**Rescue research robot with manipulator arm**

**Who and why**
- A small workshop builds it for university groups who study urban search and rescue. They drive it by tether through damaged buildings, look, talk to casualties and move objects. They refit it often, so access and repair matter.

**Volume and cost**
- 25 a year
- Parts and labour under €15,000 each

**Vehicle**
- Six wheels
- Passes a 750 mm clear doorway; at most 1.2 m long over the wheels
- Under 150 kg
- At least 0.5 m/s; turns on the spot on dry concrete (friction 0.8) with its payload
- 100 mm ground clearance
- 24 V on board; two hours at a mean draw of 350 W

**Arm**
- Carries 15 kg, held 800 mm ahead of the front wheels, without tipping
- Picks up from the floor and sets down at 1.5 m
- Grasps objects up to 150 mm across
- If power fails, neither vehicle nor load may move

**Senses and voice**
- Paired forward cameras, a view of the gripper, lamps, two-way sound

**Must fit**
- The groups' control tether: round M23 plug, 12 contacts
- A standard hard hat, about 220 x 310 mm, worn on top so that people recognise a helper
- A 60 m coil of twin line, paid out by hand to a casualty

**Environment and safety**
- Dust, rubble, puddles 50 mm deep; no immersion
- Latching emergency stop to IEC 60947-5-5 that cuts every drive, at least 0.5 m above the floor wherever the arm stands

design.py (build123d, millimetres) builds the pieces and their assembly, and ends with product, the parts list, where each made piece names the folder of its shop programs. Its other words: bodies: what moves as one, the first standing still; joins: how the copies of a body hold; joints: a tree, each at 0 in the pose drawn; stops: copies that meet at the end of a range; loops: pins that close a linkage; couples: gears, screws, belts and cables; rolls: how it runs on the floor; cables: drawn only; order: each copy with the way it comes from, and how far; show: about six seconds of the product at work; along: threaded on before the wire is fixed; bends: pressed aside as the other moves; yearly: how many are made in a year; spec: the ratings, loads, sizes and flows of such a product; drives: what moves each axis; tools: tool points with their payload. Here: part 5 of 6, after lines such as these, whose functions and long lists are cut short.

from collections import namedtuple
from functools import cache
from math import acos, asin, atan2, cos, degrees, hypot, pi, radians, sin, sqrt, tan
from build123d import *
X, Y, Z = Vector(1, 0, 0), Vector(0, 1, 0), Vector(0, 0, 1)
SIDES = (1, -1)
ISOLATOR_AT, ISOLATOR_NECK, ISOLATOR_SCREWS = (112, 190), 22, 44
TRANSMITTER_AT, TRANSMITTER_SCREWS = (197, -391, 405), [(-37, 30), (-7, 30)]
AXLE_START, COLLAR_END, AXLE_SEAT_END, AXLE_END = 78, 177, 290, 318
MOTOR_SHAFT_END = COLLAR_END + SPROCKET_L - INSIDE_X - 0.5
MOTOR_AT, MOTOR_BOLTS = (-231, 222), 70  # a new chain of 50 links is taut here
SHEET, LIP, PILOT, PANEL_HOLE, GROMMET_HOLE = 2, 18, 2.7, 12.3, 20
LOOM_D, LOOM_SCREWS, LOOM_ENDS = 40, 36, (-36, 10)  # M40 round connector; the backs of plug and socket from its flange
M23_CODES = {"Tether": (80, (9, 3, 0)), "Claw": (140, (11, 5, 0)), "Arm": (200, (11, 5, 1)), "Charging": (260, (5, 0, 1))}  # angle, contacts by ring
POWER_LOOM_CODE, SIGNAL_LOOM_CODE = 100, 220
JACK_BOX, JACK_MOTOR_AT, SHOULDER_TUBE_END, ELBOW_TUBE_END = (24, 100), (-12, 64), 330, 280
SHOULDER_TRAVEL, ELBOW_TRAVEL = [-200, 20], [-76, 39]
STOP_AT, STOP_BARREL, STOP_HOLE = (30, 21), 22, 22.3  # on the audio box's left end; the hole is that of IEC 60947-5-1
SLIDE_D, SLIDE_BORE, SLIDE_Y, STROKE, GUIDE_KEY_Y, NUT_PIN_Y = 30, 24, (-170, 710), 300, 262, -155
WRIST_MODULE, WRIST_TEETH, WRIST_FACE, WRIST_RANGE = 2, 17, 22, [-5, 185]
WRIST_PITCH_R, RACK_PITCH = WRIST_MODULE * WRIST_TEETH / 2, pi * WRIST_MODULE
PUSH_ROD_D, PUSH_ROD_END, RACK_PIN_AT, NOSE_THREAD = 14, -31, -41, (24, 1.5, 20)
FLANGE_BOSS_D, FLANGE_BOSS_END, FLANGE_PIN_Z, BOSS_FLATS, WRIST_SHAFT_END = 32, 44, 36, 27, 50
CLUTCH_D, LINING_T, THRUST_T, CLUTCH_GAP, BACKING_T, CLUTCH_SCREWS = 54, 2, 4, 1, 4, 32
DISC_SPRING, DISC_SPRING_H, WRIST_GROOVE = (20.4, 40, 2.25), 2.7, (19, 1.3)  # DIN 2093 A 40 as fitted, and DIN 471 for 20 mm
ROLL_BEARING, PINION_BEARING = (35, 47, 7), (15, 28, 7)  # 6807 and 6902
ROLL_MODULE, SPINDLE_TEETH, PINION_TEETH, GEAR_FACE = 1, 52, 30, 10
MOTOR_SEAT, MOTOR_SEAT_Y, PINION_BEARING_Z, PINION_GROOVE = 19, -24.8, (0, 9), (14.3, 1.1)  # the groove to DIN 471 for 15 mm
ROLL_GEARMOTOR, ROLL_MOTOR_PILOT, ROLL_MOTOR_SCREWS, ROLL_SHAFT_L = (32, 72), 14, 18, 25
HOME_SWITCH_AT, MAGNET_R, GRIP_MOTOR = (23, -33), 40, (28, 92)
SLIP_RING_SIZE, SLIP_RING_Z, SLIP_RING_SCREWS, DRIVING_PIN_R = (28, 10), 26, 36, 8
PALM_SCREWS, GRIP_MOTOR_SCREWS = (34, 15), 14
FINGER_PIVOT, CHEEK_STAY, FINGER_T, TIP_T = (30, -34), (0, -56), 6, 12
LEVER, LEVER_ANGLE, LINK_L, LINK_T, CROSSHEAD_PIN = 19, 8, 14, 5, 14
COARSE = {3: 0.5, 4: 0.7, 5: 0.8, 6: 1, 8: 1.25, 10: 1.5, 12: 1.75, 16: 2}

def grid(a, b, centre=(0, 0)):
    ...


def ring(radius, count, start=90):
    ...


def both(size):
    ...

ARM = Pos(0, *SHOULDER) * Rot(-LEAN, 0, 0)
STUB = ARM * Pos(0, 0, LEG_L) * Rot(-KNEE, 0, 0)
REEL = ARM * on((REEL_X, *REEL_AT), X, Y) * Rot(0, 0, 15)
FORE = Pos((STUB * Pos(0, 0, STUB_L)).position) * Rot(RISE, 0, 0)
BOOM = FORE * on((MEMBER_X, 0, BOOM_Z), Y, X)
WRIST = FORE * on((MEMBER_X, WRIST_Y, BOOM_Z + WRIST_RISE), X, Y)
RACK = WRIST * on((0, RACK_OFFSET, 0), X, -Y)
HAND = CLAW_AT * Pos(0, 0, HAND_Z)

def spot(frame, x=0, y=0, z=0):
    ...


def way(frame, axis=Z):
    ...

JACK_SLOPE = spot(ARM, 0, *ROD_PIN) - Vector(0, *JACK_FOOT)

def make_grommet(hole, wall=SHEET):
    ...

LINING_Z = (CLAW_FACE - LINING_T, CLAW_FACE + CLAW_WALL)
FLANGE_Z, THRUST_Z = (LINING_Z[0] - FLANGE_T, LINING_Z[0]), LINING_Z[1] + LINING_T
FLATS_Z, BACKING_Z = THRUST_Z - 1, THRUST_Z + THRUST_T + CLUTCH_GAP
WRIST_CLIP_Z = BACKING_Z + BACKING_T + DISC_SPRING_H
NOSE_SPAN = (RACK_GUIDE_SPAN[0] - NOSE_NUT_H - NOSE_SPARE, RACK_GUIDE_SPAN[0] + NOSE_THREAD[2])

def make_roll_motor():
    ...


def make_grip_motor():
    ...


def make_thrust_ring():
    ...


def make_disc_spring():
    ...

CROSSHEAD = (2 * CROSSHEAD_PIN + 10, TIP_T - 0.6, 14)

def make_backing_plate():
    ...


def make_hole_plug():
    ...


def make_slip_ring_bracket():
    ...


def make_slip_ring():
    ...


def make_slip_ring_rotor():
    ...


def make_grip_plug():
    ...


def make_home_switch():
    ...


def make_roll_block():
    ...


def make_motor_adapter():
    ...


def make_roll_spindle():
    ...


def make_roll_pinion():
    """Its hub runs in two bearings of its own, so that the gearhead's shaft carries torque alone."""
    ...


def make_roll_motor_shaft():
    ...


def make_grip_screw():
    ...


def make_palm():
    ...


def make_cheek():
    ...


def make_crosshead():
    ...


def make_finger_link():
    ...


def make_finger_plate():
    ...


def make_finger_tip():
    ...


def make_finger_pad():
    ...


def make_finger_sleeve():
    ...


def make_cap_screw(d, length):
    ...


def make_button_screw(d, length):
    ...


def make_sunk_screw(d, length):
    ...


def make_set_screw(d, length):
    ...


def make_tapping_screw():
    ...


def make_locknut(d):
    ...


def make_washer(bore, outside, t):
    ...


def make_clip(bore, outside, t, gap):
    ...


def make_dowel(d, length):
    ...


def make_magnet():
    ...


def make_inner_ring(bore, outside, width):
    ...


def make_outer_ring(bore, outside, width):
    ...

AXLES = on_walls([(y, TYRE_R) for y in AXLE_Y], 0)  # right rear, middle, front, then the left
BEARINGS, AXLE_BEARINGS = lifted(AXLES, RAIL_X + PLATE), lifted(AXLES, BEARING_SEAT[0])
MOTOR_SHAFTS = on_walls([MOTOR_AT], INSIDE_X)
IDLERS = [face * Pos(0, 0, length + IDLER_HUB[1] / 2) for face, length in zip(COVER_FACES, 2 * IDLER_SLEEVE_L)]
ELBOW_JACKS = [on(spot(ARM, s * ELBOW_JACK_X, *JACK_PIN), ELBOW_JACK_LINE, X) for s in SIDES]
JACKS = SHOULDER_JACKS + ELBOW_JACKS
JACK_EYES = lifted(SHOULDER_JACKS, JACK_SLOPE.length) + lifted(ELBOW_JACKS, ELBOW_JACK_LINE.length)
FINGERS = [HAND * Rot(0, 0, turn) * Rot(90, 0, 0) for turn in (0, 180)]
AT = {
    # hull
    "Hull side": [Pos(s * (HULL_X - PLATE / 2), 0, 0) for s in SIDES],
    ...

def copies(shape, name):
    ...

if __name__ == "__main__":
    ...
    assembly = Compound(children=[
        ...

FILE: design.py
        *copies(make_button_screw(3, 8), "Claw lid screw"),  # Claw lid screw
        *copies(make_grommet(12), "Claw grommet"),  # Claw grommet
        *copies(make_washer(FLANGE_BOSS_D + 0.2, CLUTCH_D, LINING_T), "Clutch lining"),  # Clutch lining
        *copies(make_thrust_ring(), "Thrust ring"),  # Thrust ring
        *copies(make_backing_plate(), "Backing plate"),  # Backing plate
        *copies(make_set_screw(4, 6), "Clutch set screw"),  # Clutch set screw
        *copies(make_disc_spring(), "Clutch spring"),  # Clutch spring
        *copies(make_clip(WRIST_GROOVE[0], 23.5, 1.2, 3), "Clutch circlip"),  # Clutch circlip
        *copies(make_hole_plug(), "Hole plug"),  # Hole plug
        *copies(make_roll_block(), "Roll block"),  # Roll block
        *copies(make_button_screw(5, 10), "Roll block screw"),  # Roll block screw
        *copies(make_outer_ring(*ROLL_BEARING), "Roll bearing outer"),  # Roll bearing outer
        *copies(make_roll_motor(), "Roll motor"),  # Roll motor
        *copies(make_sunk_screw(3, 8), "Roll motor screw"),  # Roll motor screw
        *copies(make_motor_adapter(), "Motor adapter"),  # Motor adapter
        *copies(make_cap_screw(4, 12), "Motor adapter screw"),  # Motor adapter screw
        *copies(make_outer_ring(*PINION_BEARING), "Pinion bearing outer"),  # Pinion bearing outer
        *copies(make_home_switch(), "Home switch"),  # Home switch
        *copies(make_slip_ring(), "Slip ring"),  # Slip ring
        *copies(make_button_screw(3, 6), "Slip ring screw"),  # Slip ring screw
        *copies(make_slip_ring_bracket(), "Slip ring bracket"),  # Slip ring bracket
        *copies(make_tapping_screw(), "Slip ring bracket screw"),  # Slip ring bracket screw
        *copies(make_roll_pinion(), "Roll pinion"),  # Roll pinion
        *copies(make_inner_ring(*PINION_BEARING), "Pinion bearing inner"),  # Pinion bearing inner
        *copies(make_clip(PINION_GROOVE[0], 18.5, 1, 3), "Pinion circlip"),  # Pinion circlip
        *copies(make_roll_motor_shaft(), "Roll motor shaft"),  # Roll motor shaft
        *copies(make_roll_spindle(), "Roll spindle"),  # Roll spindle
        *copies(make_inner_ring(*ROLL_BEARING), "Roll bearing inner"),  # Roll bearing inner
        *copies(make_clip(33, 38.6, 1.5, 6), "Roll circlip"),  # Roll circlip
        *copies(make_palm(), "Palm"),  # Palm
        *copies(make_cap_screw(4, 16), "Palm screw"),  # Palm screw
        *copies(make_magnet(), "Home magnet"),  # Home magnet
        *copies(make_slip_ring_rotor(), "Slip ring rotor"),  # Slip ring rotor
        *copies(make_grip_motor(), "Grip motor"),  # Grip motor
        *copies(make_grip_plug(), "Grip motor plug"),  # Grip motor plug
        *copies(make_set_screw(3, 12), "Driving pin"),  # Driving pin
        *copies(make_cap_screw(3, 12), "Grip motor screw"),  # Grip motor screw
        *copies(make_cheek(), "Cheek"),  # Cheek
        *copies(make_sunk_screw(4, 12), "Cheek screw"),  # Cheek screw
        *copies(make_finger_sleeve(), "Finger sleeve"),  # Finger sleeve
        *copies(make_washer(6.4, 18, 1.6), "Stay washer"),  # Stay washer
        *copies(make_button_screw(6, 40), "Stay screw"),  # Stay screw
        *copies(make_locknut(6), "Stay nut"),  # Stay nut
        *copies(make_grip_screw(), "Grip screw"),  # Grip screw
        *copies(make_crosshead(), "Crosshead"),  # Crosshead
        *copies(make_dowel(5, 10), "Crosshead pin"),  # Crosshead pin
        *copies(make_finger_link(), "Finger link"),  # Finger link
        *copies(make_finger_plate(), "Finger plate"),  # Finger plate
        *copies(make_finger_tip(), "Finger tip"),  # Finger tip
        *copies(make_finger_pad(), "Finger pad"),  # Finger pad
        *copies(make_dowel(5, 24), "Finger pin"),  # Finger pin
        *copies(make_button_screw(5, 30), "Finger screw"),  # Finger screw
        *copies(make_locknut(5), "Finger nut"),  # Finger nut
    ])

# ================================================================ the product
SHEET_AL, BAR_AL, TUBE_AL = "aluminium 5052-H32", "aluminium 6061-T6", "aluminium 6063-T6"
STEEL, S355, BRONZE, ACETAL = "mild steel S235", "structural steel S355", "phosphor bronze", "acetal (POM)"
GREY, BOX_GREY, BLACK, WHITE, CREAM = "#b7c1cd paint", "#d3d7cf paint", "#151315 paint", "#eef0f2 paint", "#ecebe2 paint"
DARK, SLATE, CLAW_DARK, TUBE_GREY, HORN_GREY = "#35343a paint", "#63646f paint", "#2c2b33 paint", "#a3adb1 paint", "#d5dae0 paint"
BARE, ZINC, NICKEL, RUBBER = "aluminium", "zinc steel", "chrome", "black rubber"
CAST, GOLD, OLIVE, CHAIN = "#c9c3b8 paint", "#b39a5e paint", "#83857a paint", "#3d322b paint"
TAPPING = "TAPPING 3.5x9.5"
FLANGE_UNIT = "self-aligning two-bolt flange ball bearing unit KFL004, 20 mm, sealed"
DRIVE_MOTOR = "brushed right-angle gear motor 24 V 350 W 3000 rpm, 25:1, 23 N m, with 2 N m spring brake and suppressor"
JACK = "ball screw linear actuator 24 V 7 A, 4500 N, 14 mm/s, stroke {} mm, with load brake, limit switches and potentiometer"
SHOULDER_JACK, ELBOW_JACK = [JACK.format(high - low) for low, high in (SHOULDER_TRAVEL, ELBOW_TRAVEL)]
EXTENSION_UNIT = "lead screw drive Tr16 x 4 with nut and worm gear motor 24 V 100 W, 300 rpm, 2.5 N m, with limit switches and potentiometer"
WRIST_UNIT = "in-line lead screw linear actuator 24 V 3 A, 3500 N, 4.5 mm/s, stroke 60 mm, self-locking, with adjustable limit switches and potentiometer"
ROLL_UNIT = "planetary gear motor 24 V 15 W, 531:1, 9 rpm, 8 N m, 12 N m peak, keyed shaft, with two-channel encoder and suppressor"
GRIP_UNIT = "spindle gear motor 24 V 45 W, 51:1, 150 rpm, 2.2 N m, M8 spindle on thrust bearings, with two-channel encoder and suppressor"
SLIP_RING_UNIT, THIN_BEARING = "flat slip ring, 6 ways, 5 A", "ball bearing 6807-2RS 35 x 47 x 7"
HEAVY_BEARING, SMALL_BEARING = "ball bearing 6305-2RS 25 x 62 x 17", "ball bearing 6902-2RS 15 x 28 x 7"
IDLER_UNIT = "idler sprocket 08B-1, 12 teeth, C45, on a sealed ball bearing with a wide inner ring, bore 12"


def made(material, finish, **more):
    return {"material": material, "finish": finish, **more}


def standard(name, finish=ZINC):
    return {"bought": name, "finish": finish}


def bought(name, grams, finish="steel", material=STEEL, threads=()):
    return {"bought": name, "grams": grams, "finish": finish, "material": material, "threads": list(threads)}


def grommet(hole):
    return bought(f"rubber grommet for a {hole} mm hole", 2, RUBBER, "rubber EPDM")


def circlip(size, grams):
    return {**bought("circlip " + size, grams, "blackened steel", "spring steel"), "flexible": True}


def thread(d, start, end, pitch=None, male=False):
    return {"male": male, "d": d, "pitch": pitch or COARSE[d], "from": start, "to": end}


def tapped(d, points, z0, z1, pitch=None):
    return [thread(d, (*at, z0), (*at, z1), pitch) for at in points]


def stud(d, z0, z1, pitch=None):
    return [thread(d, (0, 0, z0), (0, 0, z1), pitch, True)]


def fuse_holder(amps):
    return bought(f"panel fuse holder for 5 x 20 mm, with fuse {amps} A", 12, "dark grey plastic", "PA6 V0", BARREL_THREAD)


def m23(duty, plug=False):
    angle, contacts = M23_CODES[duty]
    name = f"round keyed {'cable plug' if plug else 'panel socket'} M23, {sum(contacts)} ways, 9 A, coded {angle} degrees"
    return bought(name, 50 if plug else 25, OLIVE, BAR_AL, tapped(23, [(0, 0)], 6, 16, 1) if plug else stud(23, 6, 16, 1))


def m12(code, plug=False):
    name = f"M12 keyed {'cable plug' if plug else 'panel socket'}, {code}-coded, {M12_RATINGS[code]}"
    return bought(name, 20 if plug else 12, NICKEL, "brass C360", tapped(12, [(0, 0)], 3, 10, 1) if plug else BARREL_THREAD + stud(12, 3, 10, 1))


def loom(insert, angle, plug=False):
    name = f"round keyed {'plug M40 for single wires' if plug else 'panel socket M40'}, {insert}, coded {angle} degrees"
    return bought(name, 60 if plug else 70, OLIVE, BAR_AL, tapped(LOOM_D, [(0, 0)], -10, -22, 1.5) if plug else stud(LOOM_D, -10, -22, 1.5))


def some(name, *numbers):
    return [f"{name}-{n}" for n in numbers]


def every(*names):
    return [f"{name}-{k + 1}" for name in names for k in range(len(AT[name]))]


def place_of(copy):
    name, _, number = copy.rpartition("-")
    return AT[name][int(number) - 1]


BARREL_THREAD = stud(12, 0, -12, 1)
M12_RATINGS = {"A": "8 ways, 2 A", "B": "5 ways, 4 A", "L": "4 ways, 12 A", "T": "4 ways, 12 A"}
POWER_LOOM, SIGNAL_LOOM = ("4 ways 40 A and 12 ways 10 A", POWER_LOOM_CODE), ("19 ways 10 A", SIGNAL_LOOM_CODE)
PIECES = {
    # hull
    "Hull side": made(SHEET_AL, GREY),
    "Pivot pad": made(SHEET_AL, GREY),
    "Shoulder set screw": standard("ISO4026 M5x12"),
    "Hull floor": made(SHEET_AL, GREY),
    "Tail cap": made(SHEET_AL, GREY),
    "Inner rail": made(SHEET_AL, GREY),
    "Nose rail": made(SHEET_AL, GREY),
    "Deck ledge": made(BAR_AL, GREY),
    "Nose ledge": made(BAR_AL, GREY),
    "Tail bar": made(BAR_AL, GREY),
    "Battery stop": made(BAR_AL, BARE),
    "Battery stop screw": standard("ISO7380 M6x20"),
    "Jack beam": made(BAR_AL, GREY),
    "Jack foot": made(SHEET_AL, GREY),
    "Tie rod": made(BAR_AL, BARE),
    "Tie rod bolt": standard("ISO4017 M8x20"),
    "Motor rest": made(BAR_AL, BARE),
    "Motor rest screw": standard("ISO7380 M5x16"),
    "Nose deck": made(SHEET_AL, GREY),
    "Nose card": made("card", "#6f686c plastic"),
    "Middle deck": made(SHEET_AL, GREY),
    "Rear deck": made(SHEET_AL, GREY),
    "Front deck screw": standard("ISO7380 M5x12"),
    "Rear deck screw": standard("ISO7380 M5x12"),
    "Rear deck nut": standard("CLINCH M5"),
    "Boot plate": made(SHEET_AL, GREY),
    "Boot plate screw": standard(TAPPING),
    "Rear plate": made(SHEET_AL, GREY),
    "Rear plate screw": standard("ISO7380 M5x12"),
    "Rating plate": made(SHEET_AL, DARK),
    "Bearing housing": made(BAR_AL, BARE),
    "Axle bearing outer": bought(HEAVY_BEARING, 160),
    "Housing circlip": circlip("DIN 472 62 x 2", 11),
    "Housing screw with thread lock": standard("ISO7380 M6x20"),
    "Bearing flange": bought(FLANGE_UNIT, 130, ZINC, "zinc alloy ZAMAK 3"),
    "Bearing screw with thread lock": standard("ISO7380 M8x25"),
    "Bearing nut": standard("ISO7040 M8"),
    "Right drive motor": bought(DRIVE_MOTOR, 4500, BLACK, STEEL, tapped(6, grid(MOTOR_BOLTS, MOTOR_BOLTS), 0, -14)),
    "Left drive motor": bought(DRIVE_MOTOR, 4500, BLACK, STEEL, tapped(6, grid(MOTOR_BOLTS, MOTOR_BOLTS), 0, -14)),
    "Drive motor washer": bought("large washer ISO 7093 M6", 2.8, ZINC),
    "Drive motor screw with thread lock": standard("ISO7380 M6x16"),
    "Motor chain": bought("roller chain 08B-1, 50 links", 435, CHAIN),
    "Rear chain": bought("roller chain 08B-1, 73 links with a cranked link", 630, CHAIN),
    "Front chain": bought("roller chain 08B-1, 73 links, one of them cranked", 630, CHAIN),
    "Tensioner": bought(IDLER_UNIT, 95, "blackened steel", "steel C45"),
    "Tensioner hub": bought(IDLER_UNIT, 15, material="bearing steel 100Cr6"),
    "Tensioner sleeve": made("steel C45", ZINC),
    "Short tensioner sleeve": made("steel C45", ZINC),
    "Tensioner cover": made(STEEL, ZINC),
    "Tensioner pad": made(SHEET_AL, GREY),
    "Tensioner bolt": standard("ISO4017 M12x70"),
    "Short tensioner bolt": standard("ISO4017 M12x45"),
    "Tensioner nut": made(S355, ZINC),
    "Tensioner pin": bought("slotted spring pin ISO 8752 12 x 24", 14, "blackened steel", "spring steel"),
    "Tensioner screw": bought("socket cap screw M6 x 40, class 8.8, threaded to the head", 9.5, ZINC, "steel C45", stud(6, 0, -40)),
    "Battery pan": made(SHEET_AL, GREY),
    "Battery liner": bought("self-adhesive foam strip 12 x 2, squeezed to 1.5", 5, RUBBER, "foam EPDM"),
    "Battery": bought("sealed lead-acid battery 12 V 35 Ah, size U1", 10700, "dark grey plastic", "ABS"),
    "Battery clamp": made(BAR_AL, BARE),
    "Battery bolt": standard("ISO4017 M8x160"),
    "Terminal cover": bought("rubber cover for a battery terminal", 4, "red rubber", "rubber EPDM"),
    "Nose tray": made(SHEET_AL, BARE),
    "Nose tray nut": standard("CLINCH M5"),
    "Nose tray screw": standard("ISO7380 M5x12"),
    "Drive controller": bought("dual brushed motor controller 24 V 2 x 40 A with brake outputs", 260, "black paint", BAR_AL),
    "Contactor": bought("main contactor 24 V 100 A with coil diode", 350, "black plastic", "PA6-GF30 V0"),
    "Main fuse": bought("fuse 80 A 32 V in its holder", 80, "red plastic", "PA6-GF30 V0"),
    "Fuse block": bought("covered blade fuse block 32 V, three circuits, with fuses 10 A, 30 A and 30 A", 45, "black plastic", "PA6-GF30 V0"),
    "Switchgear screw": standard("ISO7380 M5x8"),
    "Logic fuse holder": fuse_holder(2),
    "Fuse holder": fuse_holder(4),
    "Charger fuse holder": fuse_holder(5),
    "Key switch": bought("two-pole key switch 24 V 4 A", 30, "brass", "brass C360", BARREL_THREAD),
    "Reset button": bought("momentary push button, normally open, 24 V 3 A", 20, "dark grey plastic", "PA6 V0", BARREL_THREAD),
    "Isolator": bought("battery isolator switch 24 V 100 A", 130, "red plastic", "PA6-GF30 V0", tapped(5, ring(ISOLATOR_SCREWS / 2, 2, 0), 0, -10)),
    "Isolator screw": standard("ISO7380 M5x12"),
    "Rear panel nut": standard("ISO4035 M12x1"),
    "Tether socket": m23("Tether"),
    "Claw socket": m23("Claw"),
    "Arm socket": m23("Arm"),
    "Charging socket": bought("round keyed push-on panel socket M23, 6 ways, 9 A, coded 260 degrees", 25, OLIVE, BAR_AL),
    "Socket screw": standard("ISO7380 M3x6"),
    "Tether plug": m23("Tether", plug=True),
    "Claw plug": m23("Claw", plug=True),
    "Arm plug": m23("Arm", plug=True),
    "Transmitter socket": m12("B"),
    "Converter socket": m12("T"),
    "Audio socket": m12("A"),
    "Accessory socket": m12("L"),
    "Service socket": bought("M12 keyed push-pull panel socket, D-coded, 4 ways, 2 A", 12, NICKEL, "brass C360", BARREL_THREAD),
    "Small socket nut": standard("ISO4035 M12x1"),
    "Transmitter plug": m12("B", plug=True),
    "Converter plug": m12("T", plug=True),
    "Audio plug": m12("A", plug=True),
    "Accessory plug": m12("L", plug=True),
    "Electronics box": made(SHEET_AL, BOX_GREY),
    "Lid cleat": made(SHEET_AL, BOX_GREY),
    "Socket nut": standard("CLINCH M3"),
    "Signal loom socket": loom(*SIGNAL_LOOM),
    "Signal loom plug": loom(*SIGNAL_LOOM, plug=True),
    "Loom socket": loom(*POWER_LOOM),
    "Loom plug": loom(*POWER_LOOM, plug=True),
    "Pilot lamp": standard("LED 5", "red plastic"),
    "Electronics box screw": standard("ISO7380 M5x8"),
    "Standoff": standard("STANDOFF M3x10"),
    "Motor board": made("FR4", "green plastic"),
    "Command board": made("FR4", "green plastic"),
    "Video selector": bought("video and audio selector module 12 V 1 W, four inputs, RS-485", 30, "green plastic", "FR4"),
    "Board screw": standard("ISO7380 M3x6"),
    "Electronics lid": made(SHEET_AL, GREY),
    "Electronics lid screw": standard(TAPPING),
    "Converter": bought("DC converter 24 V to 12 V 100 W", 380, "#c9bda4 paint", BAR_AL),
    "Converter nut": standard("CLINCH M5"),
    "Converter screw": standard("ISO7380 M5x8"),
    "Lid card": made("card", "#b09a7c plastic"),
    "Mast plate": made(STEEL, BLACK),
    "Mast plate nut": standard("CLINCH M5"),
    "Mast plate screw": standard("ISO7380 M5x10"),
    "Mast": bought("video antenna mast on a sprung foot, M8 stud", 350, "chrome", STEEL, stud(8, 0, -16)),
    "Aerial bracket": made(STEEL, BLACK),
    "Aerial": bought("whip antenna 1.25 m, M8 stud", 160, "stainless steel", "stainless steel 304", stud(8, 0, -16)),
    "Aerial nut": standard("ISO7040 M8"),
    "Transmitter bracket": made(STEEL, BLACK),
    "Transmitter": bought("video transmitter 12 V 5 W", 520, WHITE, BAR_AL, [thread(5, (0, *at), (10, *at)) for at in TRANSMITTER_SCREWS]),
    "Transmitter screw": standard("ISO7380 M5x12"),
    "Bracket screw": standard("ISO7380 M6x16"),
    "Bracket nut": standard("ISO7040 M6"),
    # wheels
    "Axle": made("alloy steel 42CrMo4", "blackened steel", threads=stud(16, AXLE_SEAT_END + 4, AXLE_END)),
    "Axle seal": bought("V-ring face seal VA-32", 2.5, RUBBER, "rubber NBR"),
    "Axle key": bought("parallel key DIN 6885 A 6 x 6 x 100", 28),
    "Axle bearing inner": bought(HEAVY_BEARING, 70),
    "Axle circlip": circlip("DIN 471 25 x 1.2", 2),
    "Bearing insert": bought(FLANGE_UNIT, 80, threads=[thread(5, (15, 0, 20), (10, 0, 20))]),
    "Bearing set screw": standard("ISO4026 M5x5"),
    "Drive sprocket": bought("sprocket 08B-1, 40 teeth, C45, keyed bore 20", 1240, "blackened steel", "steel C45"),
    "Axle sprocket": bought("sprocket 08B-1, 16 teeth, C45, keyed bore 20", 300, "blackened steel", "steel C45"),
    "Axle spacer": made(BAR_AL, BARE),
    "Wheel hub": made(STEEL, CREAM),
    "Hub flange": made(STEEL, CREAM),
    "Inner rim half": made("steel DC01", CREAM),
    "Outer rim half": made("steel DC01", CREAM),
    "Tyre valve": bought("snap-in tyre valve TR412 with cap", 7, RUBBER, "rubber EPDM"),
    "Tyre": bought("tubeless stud tyre 4.10-6, 330 mm", 1700, "#33302f rubber", "rubber NR"),
    "Wheel washer": standard("ISO7089 M16", finish="blackened steel"),
    "Wheel nut": standard("ISO7040 M16", finish="blackened steel"),
    "Drive motor shaft": bought(DRIVE_MOTOR, 180, threads=tapped(8, [(0, 0)], MOTOR_SHAFT_END, MOTOR_SHAFT_END - 20)),
    "Motor sprocket": bought("sprocket 08B-1, 12 teeth, C45, keyed bore 20", 165, "blackened steel", "steel C45"),
    "Sprocket washer": bought("large washer ISO 7093 M8", 6, ZINC),
    "Sprocket bolt with thread lock": standard("ISO4017 M8x16"),
    # jacks and pivots
    "Shoulder jack": bought(SHOULDER_JACK, 700, CAST, "aluminium A380"),
    "Shoulder jack motor": bought(SHOULDER_JACK, 800, GOLD),
    "Shoulder jack tube": bought(SHOULDER_JACK, 600, TUBE_GREY),
    "Shoulder jack rod": bought(SHOULDER_JACK, 850, "#6b635a paint"),
    "Boot": bought("rubber boot for a 34 mm tube", 45, "#c4561e rubber", "rubber EPDM"),
    "Elbow jack": bought(ELBOW_JACK, 700, CAST, "aluminium A380"),
    "Elbow jack motor": bought(ELBOW_JACK, 800, GOLD),
    "Elbow jack tube": bought(ELBOW_JACK, 450, TUBE_GREY),
    "Elbow jack rod": bought(ELBOW_JACK, 550),
    "Clevis pin": made("steel C45", ZINC),
    "Clevis clip": standard("DIN6799 10"),
    "Shoulder shaft": made("steel C45", "chrome"),
    "Pivot shaft": made("steel C45", "chrome"),
    "Pivot washer": bought("large washer ISO 7093 M10", 12, ZINC),
    "Pivot bolt": standard("ISO4017 M10x20"),
    # lower arm
    "Leg": made(S355, BLACK),
    "Leg stub": made(S355, BLACK),
    "Cross bar": made(S355, BLACK),
    "Pivot boss": made(STEEL, BLACK),
    "Pivot bush": bought("flanged wrapped bronze bush 20 x 23 x 21.5", 22, "bronze", BRONZE),
    "Tapped boss": made(STEEL, BLACK),
    "Rod lug": made(STEEL, BLACK),
    "Jack lug": made(STEEL, BLACK),
    "Reel bracket": made(STEEL, BLACK),
    "Reel spindle": made(STEEL, ZINC),
    "Reel wave washer": {**bought("curved spring washer 17 x 30 x 0.5, 3 high when free", 1.8, ZINC, "spring steel"), "flexible": True},
    "Reel washer": bought("large washer ISO 7093 M10", 12, ZINC),
    "Reel bolt": standard("ISO4017 M10x100"),
    "Packer": made(STEEL, BLACK),
    "Audio box": made(SHEET_AL, WHITE),
    "Audio box screw": standard("ISO4762 M6x12"),
    "Audio clinch nut": standard("CLINCH M5"),
    "Amplifier": bought("two-way audio amplifier 12 V 15 W", 200, "black paint", BAR_AL),
    "Amplifier screw": standard("ISO7380 M5x8"),
    "Radio": bought("VHF radio modem 12 V 3 W with RS-485 and aerial socket", 90, "black paint", BAR_AL),
    "Radio screw": standard("ISO7380 M5x8"),
    "Audio cleat": made(SHEET_AL, BARE),
    "Audio cleat screw": standard(TAPPING),
    "Audio lid": made(SHEET_AL, WHITE),
    "Audio lid screw": standard(TAPPING),
    "Audio grommet": grommet(GROMMET_HOLE),
    "Stop button": bought("latching emergency stop button for a 22 mm hole, 40 mm mushroom, normally closed, 24 V 3 A", 45, "red plastic", "PA6 V0",
                          stud(STOP_BARREL, 0, -12, 1)),
    "Stop button nut": bought("ring nut M22 x 1", 1.6, "black plastic", "PA6 V0", tapped(STOP_BARREL, [(0, 0)], 0, 6, 1)),
    "Right horn bracket": made(STEEL, HORN_GREY),
    "Left horn bracket": made(STEEL, HORN_GREY),
    "Horn fork screw": standard("ISO7380 M5x10"),
    "Horn": bought("horn loudspeaker 8 ohm 15 W", 650, "#d5dae0 plastic", "ASA", [thread(6, (s * 46, 0, 0), (s * 34, 0, 0)) for s in SIDES]),
    "Horn screw": standard("ISO7380 M6x12"),
    "Placard": made("card", "#9c979c plastic"),
    "Cable tie": {**bought("cable tie 4.8 x 200", 1.3, "white plastic", "PA6"), "flexible": True},
    "Cable splitter": bought("potted cable junction block, 17 ways, 9 A, one inlet and seven outlets", 40, "black plastic", "PA6"),
    "Cable splitter screw": standard("ISO7380 M3x8"),
    "Microphone": bought("electret microphone in a box, 12 V", 70, GOLD, BAR_AL),
    "Microphone screw": standard("ISO4762 M4x40"),
    # reel
    "Reel disc": made(SHEET_AL, BARE),
    "Reel core": made(ACETAL, "white plastic"),
    "Reel screw": standard("ISO7380 M4x12"),
    "Reel crank": made(ACETAL, "white plastic"),
    "Reel crank screw": standard("ISO7380 M5x12"),
    "Reel wire": bought("coil of white twin line, 60 m", 600, "#ece8dc plastic", "PVC"),
    # forearm
    "Elbow hub": made(STEEL, BLACK),
    "Elbow set screw": standard("ISO4026 M6x6"),
    "Forearm web": made(STEEL, BLACK),
    "Cross member": made(STEEL, BLACK),
    "Boom tube": made(S355, BLACK),
    "Guide boss": made(STEEL, BLACK),
    "Guide key": made(BRONZE, "bronze"),
    "Guide key pin": standard("ISO2338 5x20"),
    "Mouth guide": made(ACETAL, "black plastic"),
    "Camera arm": made(STEEL, BLACK),
    "Crush sleeve": made(STEEL, BLACK),
    "Head post": made(STEEL, BLACK),
    "Head plate": made(STEEL, BLACK),
    "Extension gearbox": bought(EXTENSION_UNIT, 750, CAST, "aluminium A380", [thread(5, (0, s * 17.6, JACK_BOX[1] + 15), (0, s * 9, JACK_BOX[1] + 15)) for s in SIDES]),
    "Extension motor": bought(EXTENSION_UNIT, 800, GOLD),
    "Extension gearbox screw": standard("ISO7380 M5x10"),
    "Spine": made(BAR_AL, DARK),
    "Spine bolt": standard("ISO4017 M6x45"),
    "Spine nut": standard("ISO7040 M6"),
    "Junction box": made(SHEET_AL, DARK),
    "Terminal strip": bought("double-deck terminal block, 18 ways, 10 A", 50, "white plastic", "PA6 V0"),
    "Junction box screw": standard("ISO7380 M5x12"),
    "Junction grommet": grommet(GROMMET_HOLE),
    "Junction lid": made(SHEET_AL, DARK),
    "Junction lid screw": standard(TAPPING),
    "Junction tab": made(STEEL, ZINC),
    "Junction tab screw": standard(TAPPING),
    "Bonding screw": standard(TAPPING),
    "Head skirt": made(SHEET_AL, WHITE),
    "Head box": made(SHEET_AL, WHITE),
    "Head terminals": bought("terminal block, 6 ways, 10 A", 35, "white plastic", "PA6 V0"),
    "Head screw": standard("ISO7380 M5x12"),
    "Head grommet": grommet(GROMMET_HOLE),
    "Video coupler": bought("coaxial bulkhead connector with plug", 30, "brass", "brass C360", BARREL_THREAD),
    "Video coupler nut": standard("ISO4035 M12x1"),
    "Eye camera": bought("board camera 12 V 1 W with M12 lens", 25, "black plastic", "ABS", stud(12, 0, 11, 0.5)),
    "Head face": made(SHEET_AL, "#9496a3 paint"),
    "Head face screw": standard(TAPPING),
    "Face light": bought("square LED panel light 12 V 0.5 W", 8, "white plastic", "PC", BARREL_THREAD),
    "Face light nut": standard("ISO4035 M12x1"),
    "Lens ring": bought("lens hood ring M12 x 0.5", 8, "chrome", BAR_AL, tapped(12, [(0, 0)], 0, 5, 0.5)),
    "Dark lens ring": bought("black lens hood ring M12 x 0.5", 8, BLACK, BAR_AL, tapped(12, [(0, 0)], 0, 5, 0.5)),
    "Head lid": made(SHEET_AL, "#b4b6ba paint"),
    "Head lid screw": standard(TAPPING),
    "Lamp switch": bought("push-pull switch 12 V 5 A", 25, "chrome", "brass C360", BARREL_THREAD),
    "Lamp switch nut": standard("ISO4035 M12x1"),
    "Lamp box": made(TUBE_AL, SLATE),
    "Camera box": made(TUBE_AL, DARK),
    "Box front": made(SHEET_AL, SLATE),
    "Box face": made(SHEET_AL, BLACK),
    "Box back": made(SHEET_AL, SLATE),
    "Lamp box screw": standard("ISO4762 M4x80"),
    "Camera box screw": standard("ISO4762 M4x100"),
    "Box mounting screw": standard("ISO7380 M4x8"),
    "Box blanking screw": standard("ISO7380 M4x6"),
    "Box grommet": bought("rubber grommet for a 12 mm hole in 6 mm", 1.3, RUBBER, "rubber EPDM"),
    "Long box grommet": bought("rubber grommet for a 12 mm hole in 8 mm", 1.5, RUBBER, "rubber EPDM"),
    "Bezel": made(BAR_AL, BARE),
    "Bezel screw": standard("ISO7380 M3x10"),
    "Lamp": bought("LED reflector lamp MR16 12 V 7 W with holder", 45, "white plastic", "PC"),
    "Arm camera": bought("colour camera 12 V 2 W with lens", 120, "black plastic", BAR_AL),
    "Camera bracket": made(SHEET_AL, DARK),
    "Camera bracket bolt": standard("ISO4017 M6x45"),
    "Camera bracket nut": standard("ISO7040 M6"),
    "Hard hat": bought("hard hat with its harness", 380, "#f6f3ec plastic", "ABS"),
    # lead screw
    "Lead screw": bought(EXTENSION_UNIT, 520),
    # slide
    "Slide tube": made("alloy steel 42CrMo4", "blackened steel"),
    "Lead nut": bought(EXTENSION_UNIT, 95, "bronze", BRONZE),
    "Tail guide": made(ACETAL, "white plastic"),
    "Lead nut pin": standard("ISO2338 5x8"),
    "Motor plate": made(BAR_AL, DARK),
    "Motor plate screw": standard("ISO4762 M5x25"),
    "Cable eye": made(ACETAL, "white plastic"),
    "Cable eye circlip": circlip("DIN 471 24 x 1.2", 1.8),
    "Claw connector": bought("sleeve of the claw lead's in-line connector", 10, "#cbbba3 plastic", "PA6"),
    "Cross tube": made(STEEL, "chrome"),
    "Rack guide": made(STEEL, "chrome"),
    "Wrist spigot": made(STEEL, "chrome"),
    "Spigot pin": bought("slotted spring pin ISO 8752 6 x 30", 4, "blackened steel", "spring steel"),
    "Wrist cap": made(BAR_AL, BARE),
    "Wrist cap screw": standard("ISO7380 M4x10"),
    "Grease nipple": bought("grease nipple DIN 71412 A M10 x 1", 7, ZINC, threads=stud(10, 0, -5.5, 1)),
    "Wrist bush": bought("flanged wrapped bronze bush 20 x 23 x 11.5", 14, "bronze", BRONZE),
    "Wrist seal": standard("ORING 40x3", RUBBER),
    "Wrist actuator": bought(WRIST_UNIT, 1250, BLACK, STEEL, stud(NOSE_THREAD[0], *NOSE_SPAN, NOSE_THREAD[1])),
    "Actuator lock nut": standard("ISO4035 M24x1.5"),
    "Actuator grommet": bought("rubber grommet for a 33 mm hole in 12 mm", 6, RUBBER, "rubber EPDM"),
    # rack
    "Wrist rack": made("steel C45", "steel"),
    "Rack pin": standard("ISO2338 6x20"),
    "Wrist actuator rod": bought(WRIST_UNIT, 150),
    # wrist
    "Wrist shaft": made("steel C45", "blackened steel"),
    "Wrist flange": made("steel C45", "blackened steel"),
    "Wrist flange pin": standard("ISO2338 8x30"),
    "Claw housing": made(BAR_AL, SLATE),  # structural tube: its inboard wall carries the whole claw
    "Claw floor": made(SHEET_AL, SLATE),
    "Claw lid": made(BAR_AL, SLATE),
    "Claw lid screw": standard("ISO7380 M3x8"),
    "Claw grommet": grommet(12),
    "Clutch lining": bought("friction lining for a torque limiter, 54 x 32 x 2", 5, "#4a3b2e plastic", "phenolic laminate"),
    "Thrust ring": made("steel C45", "blackened steel"),
    "Backing plate": made("steel C45", "blackened steel"),
    "Clutch set screw": standard("ISO4026 M4x6"),
    "Clutch spring": bought("disc spring DIN 2093 A 40, 40 x 20.4 x 2.25, 3.15 high when free", 16, "blackened steel", "spring steel"),
    "Clutch circlip": circlip("DIN 471 20 x 1.2", 1.4),
    "Hole plug": bought("blanking plug for an 8 mm hole", 0.3, "black rubber", "rubber EPDM"),
    "Roll block": made(BAR_AL, BARE),
    "Roll block screw": standard("ISO7380 M5x10"),
    "Roll bearing outer": bought(THIN_BEARING, 18),

    "Roll motor": bought(ROLL_UNIT, 290, threads=tapped(3, grid(ROLL_MOTOR_SCREWS, ROLL_MOTOR_SCREWS), 0, -8)),
    "Roll motor screw": standard("ISO10642 M3x8"),
    "Motor adapter": made(STEEL, ZINC),
    "Motor adapter screw": standard("ISO4762 M4x12"),
    "Pinion bearing outer": bought(SMALL_BEARING, 11),
    "Home switch": bought("Hall switch 5 V in a 5 mm barrel", 5, NICKEL, "brass C360"),
    "Slip ring": bought(SLIP_RING_UNIT, 12, "black plastic", "PA6", tapped(3, ring(SLIP_RING_SCREWS / 2, 2), 0, -4)),
    "Slip ring screw": standard("ISO7380 M3x6"),
    "Slip ring bracket": made(SHEET_AL, BARE),
    "Slip ring bracket screw": standard(TAPPING),
    # roll pinion
    "Roll pinion": made("steel C45", "steel"),
    "Pinion bearing inner": bought(SMALL_BEARING, 5),
    "Pinion circlip": circlip("DIN 471 15 x 1", 0.7),
    "Roll motor shaft": bought(ROLL_UNIT, 12),
    # hand
    "Roll spindle": made("steel C45", "blackened steel"),
    "Roll bearing inner": bought(THIN_BEARING, 11),
    "Roll circlip": circlip("DIN 471 35 x 1.5", 3.5),
    "Palm": made(BAR_AL, CLAW_DARK),
    "Palm screw": standard("ISO4762 M4x16"),
    "Home magnet": standard("MAGNET 6x3", NICKEL),
    "Slip ring rotor": bought(SLIP_RING_UNIT, 5, "black plastic", "PA6"),
    "Grip motor": bought(GRIP_UNIT, 270, threads=tapped(3, grid(GRIP_MOTOR_SCREWS, GRIP_MOTOR_SCREWS), 0, -8)
                         + tapped(3, [(DRIVING_PIN_R, 0)], -GRIP_MOTOR[1], 6 - GRIP_MOTOR[1])),
    "Grip motor plug": bought("keyed crimp plug, 6 ways in two rows, 3 A", 0.4, "white plastic", "PA6 V0"),
    "Driving pin": standard("ISO4026 M3x12"),
    "Grip motor screw": standard("ISO4762 M3x12"),
    "Cheek": made(BAR_AL, CLAW_DARK),
    "Cheek screw": standard("ISO10642 M4x12", finish="blackened steel"),
    "Finger sleeve": made(BRONZE, "bronze"),
    "Stay washer": bought("large washer ISO 7093 M6", 2.8, ZINC),
    "Stay screw": standard("ISO7380 M6x40"),
    "Stay nut": standard("ISO7040 M6"),
    # grip screw
    "Grip screw": bought(GRIP_UNIT, 25, threads=stud(8, 8, 44)),
    # crosshead
    "Crosshead": made(BRONZE, "bronze", threads=tapped(8, [(0, 0)], *both(CROSSHEAD[2]))),
    "Crosshead pin": bought("hardened dowel pin ISO 8734 5 x 10", 1.5, material="bearing steel 100Cr6"),
    # fingers
    "Finger link": made(S355, "blackened steel"),
    "Finger plate": made(BAR_AL, CLAW_DARK),
    "Finger tip": made(BAR_AL, WHITE),
    "Finger pad": made("rubber NBR", "#cfc6bd rubber"),
    "Finger pin": bought("hardened dowel pin ISO 8734 5 x 24", 3.7, material="bearing steel 100Cr6"),
    "Finger screw": standard("ISO7380 M5x30"),
    "Finger nut": standard("ISO7040 M5"),
}

BODIES = {
    "hull": [],
    "lower arm": every("Leg", "Leg stub", "Cross bar", "Pivot boss", "Pivot bush", "Tapped boss", "Rod lug", "Jack lug", "Reel bracket",
        "Reel spindle", "Reel wave washer", "Reel washer", "Reel bolt", "Packer", "Audio box", "Audio box screw", "Audio clinch nut", "Amplifier",
        "Amplifier screw", "Audio lid", "Audio lid screw", "Audio grommet", "Right horn bracket", "Left horn bracket", "Horn fork screw", "Horn",
        "Horn screw", "Placard", "Cable tie", "Microphone", "Microphone screw", "Radio", "Radio screw", "Audio cleat", "Audio cleat screw",
        "Cable splitter", "Cable splitter screw", "Stop button", "Stop button nut"),
    "reel": every("Reel disc", "Reel core", "Reel screw", "Reel crank", "Reel crank screw", "Reel wire"),
    "forearm": every("Elbow hub", "Elbow set screw", "Forearm web", "Cross member", "Boom tube", "Guide boss", "Guide key", "Guide key pin",
        "Mouth guide", "Camera arm", "Crush sleeve", "Head post", "Head plate", "Extension gearbox", "Extension motor", "Extension gearbox screw",
        "Spine", "Spine bolt", "Spine nut", "Junction box", "Terminal strip", "Junction box screw", "Junction grommet", "Junction lid",
        "Junction lid screw", "Head skirt", "Head box", "Head screw", "Head grommet", "Video coupler", "Video coupler nut", "Eye camera", "Head face",
        "Head face screw", "Face light", "Face light nut", "Lens ring", "Dark lens ring", "Head lid", "Head lid screw", "Lamp switch",
        "Lamp switch nut", "Lamp box", "Camera box", "Box front", "Box face", "Box back", "Lamp box screw", "Camera box screw", "Box mounting screw",
        "Box grommet", "Long box grommet", "Bezel", "Bezel screw", "Lamp", "Arm camera", "Camera bracket", "Camera bracket bolt",
        "Camera bracket nut", "Hard hat", "Head terminals", "Junction tab", "Junction tab screw", "Bonding screw", "Pivot shaft", "Box blanking screw"),
    "lead screw": every("Lead screw"),
    "slide": every("Slide tube", "Lead nut", "Tail guide", "Lead nut pin", "Motor plate", "Motor plate screw", "Cable eye", "Cable eye circlip",
        "Claw connector", "Cross tube", "Rack guide", "Wrist spigot", "Spigot pin", "Wrist cap", "Wrist cap screw", "Grease nipple", "Wrist bush",
        "Wrist seal", "Wrist actuator", "Actuator lock nut", "Actuator grommet"),
    "rack": every("Wrist rack", "Rack pin", "Wrist actuator rod"),
    "wrist": every("Wrist shaft", "Wrist flange", "Wrist flange pin", "Claw housing", "Claw floor", "Claw lid", "Claw lid screw", "Claw grommet",
        "Clutch lining", "Thrust ring", "Backing plate", "Clutch set screw", "Clutch spring", "Clutch circlip", "Roll block", "Roll block screw",
        "Roll bearing outer", "Roll motor", "Roll motor screw", "Motor adapter", "Motor adapter screw", "Pinion bearing outer", "Hole plug",
        "Home switch", "Slip ring", "Slip ring screw", "Slip ring bracket", "Slip ring bracket screw"),
    "roll pinion": every("Roll pinion", "Roll motor shaft", "Pinion bearing inner", "Pinion circlip"),
    "hand": every("Roll spindle", "Roll bearing inner", "Roll circlip", "Palm", "Palm screw", "Grip motor", "Grip motor screw", "Cheek",
        "Cheek screw", "Finger sleeve", "Stay washer", "Stay screw", "Stay nut", "Home magnet", "Slip ring rotor", "Grip motor plug", "Driving pin"),
    "grip screw": every("Grip screw"),
    "crosshead": every("Crosshead", "Crosshead pin"),
}

WHEELS = [f"{side} {axle} wheel" for side in ("right", "left") for axle in ("rear", "middle", "front")]
IDLER_NAMES = [f"{side} {end} idler" for side in ("right", "left") for end in ("rear", "front")]
# the sprockets and spacers on each axle, from the hull outward
AXLE_STACKS = [stack for side, k in ((1, 0), (2, 4)) for stack in
               ([f"Drive sprocket-{side}", f"Axle sprocket-{k + 1}"], some("Axle sprocket", k + 3, k + 2), [f"Axle sprocket-{k + 4}", f"Axle spacer-{side}"])]
# name, piece, copy, what it stands on, what it pushes, and its travel from the pose
LIFTS = [(f"{side} {joint} jack", f"{joint.title()} jack", n, base, link, travel)
         for joint, base, link, travel in (("shoulder", "hull", "lower arm", SHOULDER_TRAVEL), ("elbow", "lower arm", "forearm", ELBOW_TRAVEL))
         for n, side in ((1, "right"), (2, "left"))]

BODIES["lower arm"] += some("Clevis pin", 3, 4, 5, 6) + some("Clevis clip", 3, 4, 5, 6)
BODIES["forearm"] += some("Clevis pin", 7, 8) + some("Clevis clip", 7, 8) + some("Pivot washer", 3, 4) + some("Pivot bolt", 3, 4)
for n, wheel in enumerate(WHEELS, 1):
    BODIES[wheel] = [f"{piece}-{n}" for piece in ("Axle", "Axle seal", "Axle key", "Wheel hub", "Hub flange", "Inner rim half", "Outer rim half",
                                                  "Tyre valve", "Tyre", "Wheel washer", "Wheel nut")] + AXLE_STACKS[n - 1]
    BODIES[wheel] += [f"{piece}-{n}" for piece in ("Bearing insert", "Bearing set screw", "Axle bearing inner", "Axle circlip")]
for n, idler in enumerate(IDLER_NAMES, 1):
    BODIES[idler] = [f"Tensioner-{n}"]
for n, side in ((1, "right"), (2, "left")):
    BODIES[f"{side} motor shaft"] = [f"{piece}-{n}" for piece in ("Drive motor shaft", "Motor sprocket", "Sprocket washer", "Sprocket bolt with thread lock")]
    BODIES[f"{side} link"] = [f"Finger link-{n}"]
    BODIES[f"{side} finger"] = [f"Finger {piece}-{n}" for piece in ("tip", "pad", "screw", "nut")]
    BODIES[f"{side} finger"] += some("Finger plate", 2 * n - 1, 2 * n) + some("Finger pin", 2 * n - 1, 2 * n)
for name, piece, n, base, link, travel in LIFTS:
    BODIES[name] = [f"{piece}-{n}", f"{piece} motor-{n}", f"{piece} tube-{n}"] + [f"Boot-{n}"] * (base == "hull")
    BODIES[name + " rod"] = [f"{piece} rod-{n}"]


def joint(name, kind, base, moves, frame, axis=Z, **more):
    return {"name": name, "type": kind, "on": base, "moves": moves, "at": spot(frame), "axis": way(frame, axis), **more}


# Limit switches in the actuators end the ranges of shoulder, elbow, extension and wrist. The roll counts from its home switch, and
# its slip ring lets it run on unharmed
JOINTS = [
    *[joint(wheel, "hinge", "hull", wheel, Pos(spot(tyre)), -X) for wheel, tyre in zip(WHEELS, AT["Tyre"])],
    *[joint(f"{side} motor shaft", "hinge", "hull", f"{side} motor shaft", Pos(spot(at)), -X) for side, at in zip(("right", "left"), MOTOR_SHAFTS)],
    *[joint(idler, "hinge", "hull", idler, Pos(spot(at)), -X) for idler, at in zip(IDLER_NAMES, IDLERS)],
    joint("shoulder", "hinge", "hull", "lower arm", ARM, X, range=[-43, 4]),
    joint("elbow", "hinge", "lower arm", "forearm", FORE, X, range=[-45, 25]),
    joint("extension", "slide", "forearm", "slide", BOOM, range=[0, STROKE]),
    joint("wrist pitch", "hinge", "slide", "wrist", WRIST, range=WRIST_RANGE),
    joint("claw roll", "hinge", "wrist", "hand", HAND, range=[-180, 180]),
    joint("grip", "slide", "hand", "crosshead", AT["Crosshead"][0], -Z, range=[-3, 13.3]),
    joint("lead screw", "hinge", "forearm", "lead screw", AT["Lead screw"][0]),
    joint("rack", "slide", "slide", "rack", RACK, range=[-radians(angle) * WRIST_PITCH_R for angle in WRIST_RANGE[::-1]]),
    joint("roll pinion", "hinge", "wrist", "roll pinion", AT["Roll pinion"][0]),
    joint("grip screw", "hinge", "hand", "grip screw", HAND, -Z),
    joint("reel", "hinge", "lower arm", "reel", REEL, holds_by=["Reel wave washer-1", "Reel disc-2"]),
]
LOOPS = []
for (name, piece, n, base, link, travel), foot, eye in zip(LIFTS, JACKS, JACK_EYES):
    JOINTS += [joint(name + " swing", "hinge", base, name, foot, X), joint(name, "slide", name, name + " rod", foot, range=travel)]
    LOOPS.append({"between": [name + " rod", link], "at": spot(eye), "axis": X})
for side, finger, link in zip(("right", "left"), FINGERS, AT["Finger link"]):
    JOINTS += [joint(f"{side} finger", "hinge", "hand", f"{side} finger", finger * Pos(*FINGER_PIVOT)),
               joint(f"{side} link", "hinge", "crosshead", f"{side} link", link * Pos(LINK_L, 0))]
    LOOPS.append({"between": [f"{side} link", f"{side} finger"], "at": spot(link), "axis": way(link)})

COUPLES = [
    *[couple for side, n, k in (("right", 1, 0), ("left", 2, 4)) for couple in (
        {"follows": f"{side} motor shaft", "drive": f"{side} rear wheel", "between": [f"Motor sprocket-{n}", f"Drive sprocket-{n}"], "belt": f"Motor chain-{n}"},
        {"follows": f"{side} middle wheel", "drive": f"{side} rear wheel", "between": some("Axle sprocket", k + 2, k + 1), "belt": f"Rear chain-{n}"},
        {"follows": f"{side} front wheel", "drive": f"{side} middle wheel", "between": some("Axle sprocket", k + 4, k + 3), "belt": f"Front chain-{n}"},
        *[{"follows": f"{side} {end} idler", "drive": f"{side} {axle} wheel", "between": [f"Tensioner-{2 * n - 1 + j}", f"Axle sprocket-{k + 1 + 2 * j}"],
           "belt": f"{end.title()} chain-{n}", "crossed": True} for j, (end, axle) in enumerate((("rear", "rear"), ("front", "middle")))])],
    {"follows": "lead screw", "drive": "extension", "ratio": -360 / 4, "between": ["Lead screw-1", "Lead nut-1"], "unit": True},
    {"follows": "rack", "drive": "wrist pitch", "ratio": -radians(1) * WRIST_PITCH_R, "between": ["Wrist rack-1", "Wrist shaft-1"]},
    {"follows": "roll pinion", "drive": "claw roll", "ratio": -SPINDLE_TEETH / PINION_TEETH, "between": ["Roll pinion-1", "Roll spindle-1"]},
    {"follows": "grip screw", "drive": "grip", "ratio": -360 / COARSE[8], "between": ["Grip screw-1", "Crosshead-1"]},
]


def joined(how, firsts, seconds):
    """Joins each of the firsts to one of the seconds, which share them evenly and in order."""
    return [[a, seconds[k * len(seconds) // len(firsts)], how] for k, a in enumerate(firsts)]


def paired(how, *pairs):
    return [join for a, b in pairs for join in joined(how, every(a), every(b))]


# Screws in the drives and the claw, and the pivot, reel and battery bolts, go in with medium thread lock.
JOINS = [
    *paired("weld", ("Hull side", "Hull floor"), ("Hull side", "Tail cap"), ("Inner rail", "Hull floor"), ("Nose rail", "Hull floor"),
            ("Deck ledge", "Hull side"), ("Nose ledge", "Hull side"), ("Pivot pad", "Hull side"), ("Battery pan", "Hull floor"), ("Jack beam", "Hull floor"),
            ("Tensioner pad", "Hull side"), ("Tensioner pad", "Hull floor"),
            ("Hull side", "Jack beam"), ("Jack foot", "Jack beam"), ("Leg stub", "Leg"), ("Forearm web", "Elbow hub"),
            ("Hub flange", "Wheel hub"), ("Hub flange", "Inner rim half"), ("Inner rim half", "Outer rim half"), ("Outer rim half", "Wheel hub"),
            ("Cross member", "Boom tube"), ("Cross member", "Camera arm"), ("Guide boss", "Boom tube"), ("Head plate", "Head post"),
            ("Claw floor", "Claw housing"), ("Rack guide", "Cross tube"), ("Wrist spigot", "Cross tube"), ("Lid cleat", "Electronics box")),
    *[[a, b, "weld"] for one, other in (("Tail bar", "Hull side"), ("Cross bar", "Leg"), ("Cross member", "Forearm web"))
      for a in every(one) for b in every(other)],
    *joined("weld", every("Crush sleeve"), every("Cross member", "Camera arm", "Camera arm")),
    *joined("weld", every("Pivot boss"), every("Leg", "Leg stub")),
    *joined("weld", every("Rod lug", "Jack lug", "Packer"), ["Cross bar-1"]),
    ["Reel bracket-1", "Leg-1", "weld"], ["Tapped boss-1", "Leg-1", "weld"], ["Head post-1", "Cross member-1", "weld"],
    *paired("press", ("Axle seal", "Axle"), ("Rear deck nut", "Rear deck"), ("Nose tray nut", "Nose tray"), ("Standoff", "Electronics box"),
            ("Converter nut", "Electronics lid"), ("Audio clinch nut", "Audio box"), ("Mast plate nut", "Tail cap"), ("Socket nut", "Electronics box"),
            ("Pivot bush", "Pivot boss"), ("Inner rim half", "Tyre"), ("Outer rim half", "Tyre"), ("Tyre valve", "Outer rim half"),
            ("Boot", "Shoulder jack tube"), ("Lead nut pin", "Slide tube"), ("Guide key pin", "Guide boss"), ("Cable eye", "Motor plate"),
            ("Roll bearing inner", "Roll spindle"), ("Crosshead pin", "Crosshead"), ("Spigot pin", "Slide tube"), ("Spigot pin", "Wrist spigot"),
            ("Rack pin", "Wrist rack"), ("Wrist flange pin", "Wrist flange"), ("Grip motor plug", "Grip motor"), ("Hole plug", "Claw housing"),
            ("Axle bearing inner", "Axle"), ("Pinion bearing inner", "Roll pinion"), ("Tensioner pin", "Tensioner cover"),
            ("Tensioner pin", "Tensioner nut")),
    *joined("press", every("Wrist bush"), every("Wrist cap", "Cross tube")),
    *paired("press", ("Extension motor", "Extension gearbox"),
            *[(f"{jack} {part}", jack) for jack in ("Shoulder jack", "Elbow jack") for part in ("motor", "tube")]),
    *joined("press", every("Terminal cover"), some("Battery", 1, 2, 2)),
    *[[pin, plate, "press"] for n in (1, 3) for pin in some("Finger pin", n, n + 1) for plate in some("Finger plate", n, n + 1)],
    *paired("glue", ("Placard", "Audio lid"), ("Nose card", "Nose deck"), ("Lid card", "Electronics lid"), ("Rating plate", "Rear plate")),
    ["Hard hat-1", "Camera box-1", "glue"],  # the hat, the cards and the rating plate are held by adhesive tape
    *paired("glue", ("Home switch", "Roll block"), ("Roll pinion", "Roll motor shaft")),  # retaining compound; the pinion is keyed too
    *paired("glue", ("Battery liner", "Battery pan"), ("Finger pad", "Finger tip"), ("Home magnet", "Palm"), ("Pilot lamp", "Electronics box")),
    ["Reel wire-1", "Reel core-1", "linked"], *joined("tie", every("Cable tie"), some("Leg", 2, 2, 2, 1)),
]


def put(copies, side=None, travel=60, **more):
    step = {"put": [copies] if isinstance(copies, str) else copies, **more}
    return [step if side is None else {**step, "from": side, "travel": travel}]


def fit(copies, travel=30, axis=Z, beyond=()):
    """Brings copies in along their own axis; those of one piece that come the same way share a step."""
    steps = {}
    for copy in copies:
        side = tuple(round(v, 5) + 0 for v in way(place_of(copy), axis))
        steps.setdefault((copy.rpartition("-")[0], side), []).append(copy)
    return [{"put": names, "path": [Vector(side) * travel, *beyond]} for (_, side), names in steps.items()]


def group(name, *steps):
    return [{"group": name, "steps": sum(steps, [])}]


def bearing(name, n, side, travel=60):
    return put([f"{name} bearing outer-{n}", f"{name} bearing inner-{n}"], side, travel)


def jack_parts(piece, n):
    return [f"{piece}{part}-{n}" for part in ("", " motor", " tube", " rod")]


def pinned(n, *beyond):
    return fit([f"Clevis pin-{n}"], 40, -Z, beyond) + fit([f"Clevis clip-{n}"], 15, -X)


def box_parts(tube, front, back, screws, pod):
    return put(tube) + put(front, way(pod)) + put(back, -way(pod)) + fit(screws, 115)


def behind_bezel(unit, n):
    return fit([unit], 60) + fit([f"Bezel-{n}"]) + fit(some("Bezel screw", 3 * n - 2, 3 * n - 1, 3 * n))


UP_ARM, BEHIND_ARM, AHEAD, ABOVE = way(ARM), way(ARM, -Y), way(FORE, Y), way(FORE)
HULL_ORDER = [
    put("Hull floor-1"), put(every("Inner rail", "Nose rail", "Jack beam"), Z), put(every("Battery pan", "Jack foot"), Z, 100),
    *[group(f"side {n}", put(f"Hull side-{n}"), put([f"Deck ledge-{n}", f"Nose ledge-{n}"] + some("Tensioner pad", 2 * n - 1, 2 * n), X * -s),
            put(f"Pivot pad-{n}", X * s))
      + put(f"@side {n}", X * s) for n, s in ((1, 1), (2, -1))],
    put(every("Tail bar", "Tail cap"), -Y), fit(every("Mast plate nut")),
    *[put([f"Bearing flange-{n}", f"Bearing insert-{n}"], path=[way(unit) * 25, Z * 360]) for n, unit in enumerate(BEARINGS, 1)],
    *[group(f"bearing housing {n}", put(f"Bearing housing-{n}"), bearing("Axle", n, -way(axle)), put(f"Housing circlip-{n}", -way(axle)))
      + put(f"@bearing housing {n}", path=[way(axle) * -25, Z * 360]) for n, axle in enumerate(AXLES, 1)],
    # The circlip is hung on the axle's end as that comes through, and is pushed up the taper into its groove.
    # The inner flange unit is tightened last, where the axle has centred it.
    fit(every("Housing screw with thread lock")), fit(every("Axle circlip"), 20, beyond=[Z * 360]), fit(every("Axle"), 110),
    fit(every("Bearing screw with thread lock", "Bearing nut", "Bearing set screw")), fit(every("Axle seal"), 150), fit(every("Axle key"), 20, X),
    # A chain is taken up from outside: slacken the idler's bolt, turn the screw with a key through the floor, and tighten the bolt again.
    *[group(f"tensioner nut {n}", put(f"Tensioner nut-{n}"), put(f"Tensioner screw-{n}", -Z))
      + put(f"@tensioner nut {n}", path=[way(idler) * -25, Z * 360]) + put(f"Tensioner cover-{n}", way(idler)) for n, idler in enumerate(IDLERS, 1)],
    fit(every("Tensioner pin", "Tensioner sleeve", "Short tensioner sleeve"), 40),
    *[put([f"Tensioner-{n}", f"Tensioner hub-{n}"], way(idler)) for n, idler in enumerate(IDLERS, 1)],
    fit(every("Tensioner bolt", "Short tensioner bolt"), 90),
    group("tray", put("Nose tray-1"), fit(every("Nose tray nut")), put(every("Drive controller", "Contactor", "Main fuse", "Fuse block"), Z),
          fit(every("Switchgear screw"))),
    put("@tray", -Y, 900), fit(every("Nose tray screw")), fit(every("Motor rest"), beyond=[Z * 300]),
    *[put([f"{side} drive motor-1", f"Drive motor shaft-{n}"], path=[X * (-59 * s), Z * 300]) for side, n, s in (("Right", 1, 1), ("Left", 2, -1))],
    fit(every("Drive motor washer", "Drive motor screw with thread lock", "Motor rest screw")),
    fit([stack[0] for stack in AXLE_STACKS], 150), fit(every("Motor sprocket", "Sprocket washer", "Sprocket bolt with thread lock")),
    fit([stack[1] for stack in AXLE_STACKS], 150), *[put(chain, in_place="opened") for chain in every("Motor chain", "Front chain", "Rear chain")],
    put("Battery liner-1", Z, 350), put("Battery stop-1", Z, 350), fit(every("Battery stop screw")), put(every("Battery"), Z, 350),
    put("Battery clamp-1", Z, 200), fit(every("Battery bolt"), 180), put(every("Terminal cover"), Z, 30),
    *[put(jack_parts("Shoulder jack", n), Z, 200) + pinned(n, Y * 60, Z * 350) for n in (1, 2)],
    put("Tie rod-1", path=[Y * 92.5, Z * 250]), fit(every("Tie rod bolt")),
    put("Middle deck-1", JACK_SLOPE.normalized(), 520), fit(every("Nose deck", "Front deck screw", "Nose card")),
    put(every("Boot plate"), JACK_SLOPE.normalized(), 520), fit(every("Boot plate screw")), put(every("Boot"), JACK_SLOPE.normalized(), 540),
    group("electronics", put("Electronics box-1"), put(every("Lid cleat"), Z), put(every("Standoff"), -Z, 15), fit(every("Socket nut"), 20),
          put(every("Loom socket", "Signal loom socket"), Z, 90), *[fit([lamp], 30, -Z, [Z * 60]) for lamp in every("Pilot lamp")],
          fit(every(*[f"{duty} socket" for duty in ("Claw", "Arm", "Charging", "Transmitter", "Converter", "Audio", "Accessory", "Service")])),
          fit(every("Socket screw")[4:] + every("Small socket nut"), 20),
          put(every("Motor board", "Command board", "Video selector"), Z, 90), fit(every("Board screw"), 90)),
    group("electronics lid", put("Electronics lid-1"), fit(every("Converter nut", "Lid card", "Converter", "Converter screw"))),
    group("rear deck", put("Rear deck-1"), fit(every("Rear deck nut")), put("@electronics", Z), fit(every("Electronics box screw")),
          put("@electronics lid", Z), fit(every("Electronics lid screw"))),
    put("@rear deck", -Y, 420), fit(every("Rear deck screw")), fit(every("Loom plug", "Signal loom plug"), 15, -Z, [Y * -200]),
    group("rear plate", put("Rear plate-1"),
          fit(every("Rating plate", "Logic fuse holder", "Fuse holder", "Charger fuse holder", "Key switch", "Reset button", "Tether socket")),
          fit(every("Rear panel nut") + every("Socket screw")[:4]), put("Isolator-1", Y), fit(every("Isolator screw"))),
    put("@rear plate", -Y), fit(every("Rear plate screw")),
]
ARM_ORDER = [
    group("lower arm", put("Cross bar-1"), put(every("Rod lug"), -UP_ARM), put(every("Jack lug"), UP_ARM), put("Leg-1", X), put("Cross bar-2", -X),
          put("Leg-2", -X), put(every("Leg stub"), way(STUB)), put("Reel bracket-1", BEHIND_ARM), put("Packer-1", BEHIND_ARM),
          fit(every("Pivot boss", "Tapped boss"), 50), fit(every("Pivot bush"))),
    put("@lower arm", UP_ARM, 100), put("Shoulder shaft-1", X, 370),
    fit(some("Pivot washer", 1, 2) + some("Pivot bolt", 1, 2) + every("Shoulder set screw")), pinned(5), pinned(6),
    group("forearm", put("Elbow hub-1"), put("Forearm web-1", X, 80), put("Forearm web-2", -X, 80), put(every("Cross member"), ABOVE),
          put("Boom tube-1", ABOVE), fit(["Guide boss-1"]), put("Camera arm-1", -X), put("Head post-1", -AHEAD), put("Head plate-1", Z),
          fit(every("Crush sleeve", "Mouth guide", "Spine", "Spine bolt", "Spine nut"), 80)),
    put("@forearm", ABOVE, 150), put("Pivot shaft-1", X, 350), fit(every("Elbow set screw") + some("Pivot washer", 3, 4) + some("Pivot bolt", 3, 4)),
    *[put(jack_parts("Elbow jack", n), way(ELBOW_JACKS[0], Y), 60) + pinned(n + 2, BEHIND_ARM * 300) + pinned(n + 6, Y * 700) for n in (1, 2)],
    group("extension", put(every("Extension gearbox", "Extension motor", "Lead screw", "Lead nut")), put("Slide tube-1", AHEAD, 380),
          put("Tail guide-1", AHEAD, 900), fit(every("Lead nut pin"))),
    put("@extension", -AHEAD, 950), fit(every("Extension gearbox screw", "Guide key", "Guide key pin"), 25),
    group("motor plate", put("Motor plate-1"), put("Cable eye-1", -AHEAD), put("Cable eye circlip-1", AHEAD), fit(["Actuator grommet-1"], 20)),
]
CLAW_ORDER = [
    group("wrist housing", put("Cross tube-1"), put("Rack guide-1", AHEAD, 160), put("Wrist spigot-1", -AHEAD), put("Wrist bush-2", -X, 100)),
    group("wrist drive", put(every("Wrist actuator", "Wrist actuator rod")), put("@motor plate", AHEAD, 260), put("Actuator lock nut-1", AHEAD, 130),
          put("Wrist rack-1", AHEAD), fit(["Rack pin-1"]), put("@wrist housing", AHEAD, 200)),
    # The whole actuator is turned on its nose's thread, by half a turn at most, until the pinion slides into the rack; then the nut is locked.
    put("@wrist drive", AHEAD, 450), fit(every("Spigot pin", "Motor plate screw"), 40), put("Wrist shaft-1", -X, 130),
    group("wrist cap", put("Wrist cap-1"), fit(["Wrist bush-1", "Grease nipple-1"])), put("@wrist cap", -X),
    fit(every("Wrist cap screw", "Wrist seal", "Wrist flange", "Wrist flange pin"), 40),
    group("roll motor", put("Motor adapter-1"), put(["Roll motor-1", "Roll motor shaft-1"], Z), fit(every("Roll motor screw"))),
    # Each shaft stands on the anvil while a sleeve presses its bearings on by their inner rings: the lower one on the bench, the upper one
    # once the shaft is in the block. The outer rings slide into their H7 seats, so that no force passes through the balls.
    group("roll pinion", put("Roll pinion-1"), bearing("Pinion", 1, Z)), group("roll spindle", put("Roll spindle-1"), bearing("Roll", 1, Z)),
    group("roll drive", put("Roll block-1"), put("@roll pinion", -Z), bearing("Pinion", 2, Z), put("Pinion circlip-1", Z),
          put("@roll spindle", -Z), bearing("Roll", 2, Z), put("Roll circlip-1", Z), put("@roll motor", Z),
          fit(every("Motor adapter screw"), 90), put("Home switch-1", Z)),
    group("claw housing", put("Claw housing-1"), put("Claw floor-1", -Z), put("@roll drive", Z, 130), fit(every("Roll block screw")),
          fit(["Claw grommet-1"], 10, -Z)),
    put("Clutch lining-1", X), put("@claw housing", X),
    group("backing plate", put("Backing plate-1"), fit(every("Clutch set screw"))),
    *[put(copy, path=[X * (WRIST_SHAFT_END + 0.5 - z), Z * 80]) for copy, z in
      (("Clutch lining-2", LINING_Z[1]), ("Thrust ring-1", THRUST_Z), ("@backing plate", THRUST_Z + THRUST_T),
       ("Clutch spring-1", BACKING_Z + BACKING_T), ("Clutch circlip-1", WRIST_CLIP_Z))], fit(every("Hole plug")),
    group("palm", put("Palm-1"), put("Home magnet-1", Z), put(["Grip motor-1", "Grip screw-1"], Z), fit(every("Grip motor screw", "Driving pin"))),
    put("@palm", -Z, 100), fit(every("Palm screw")),
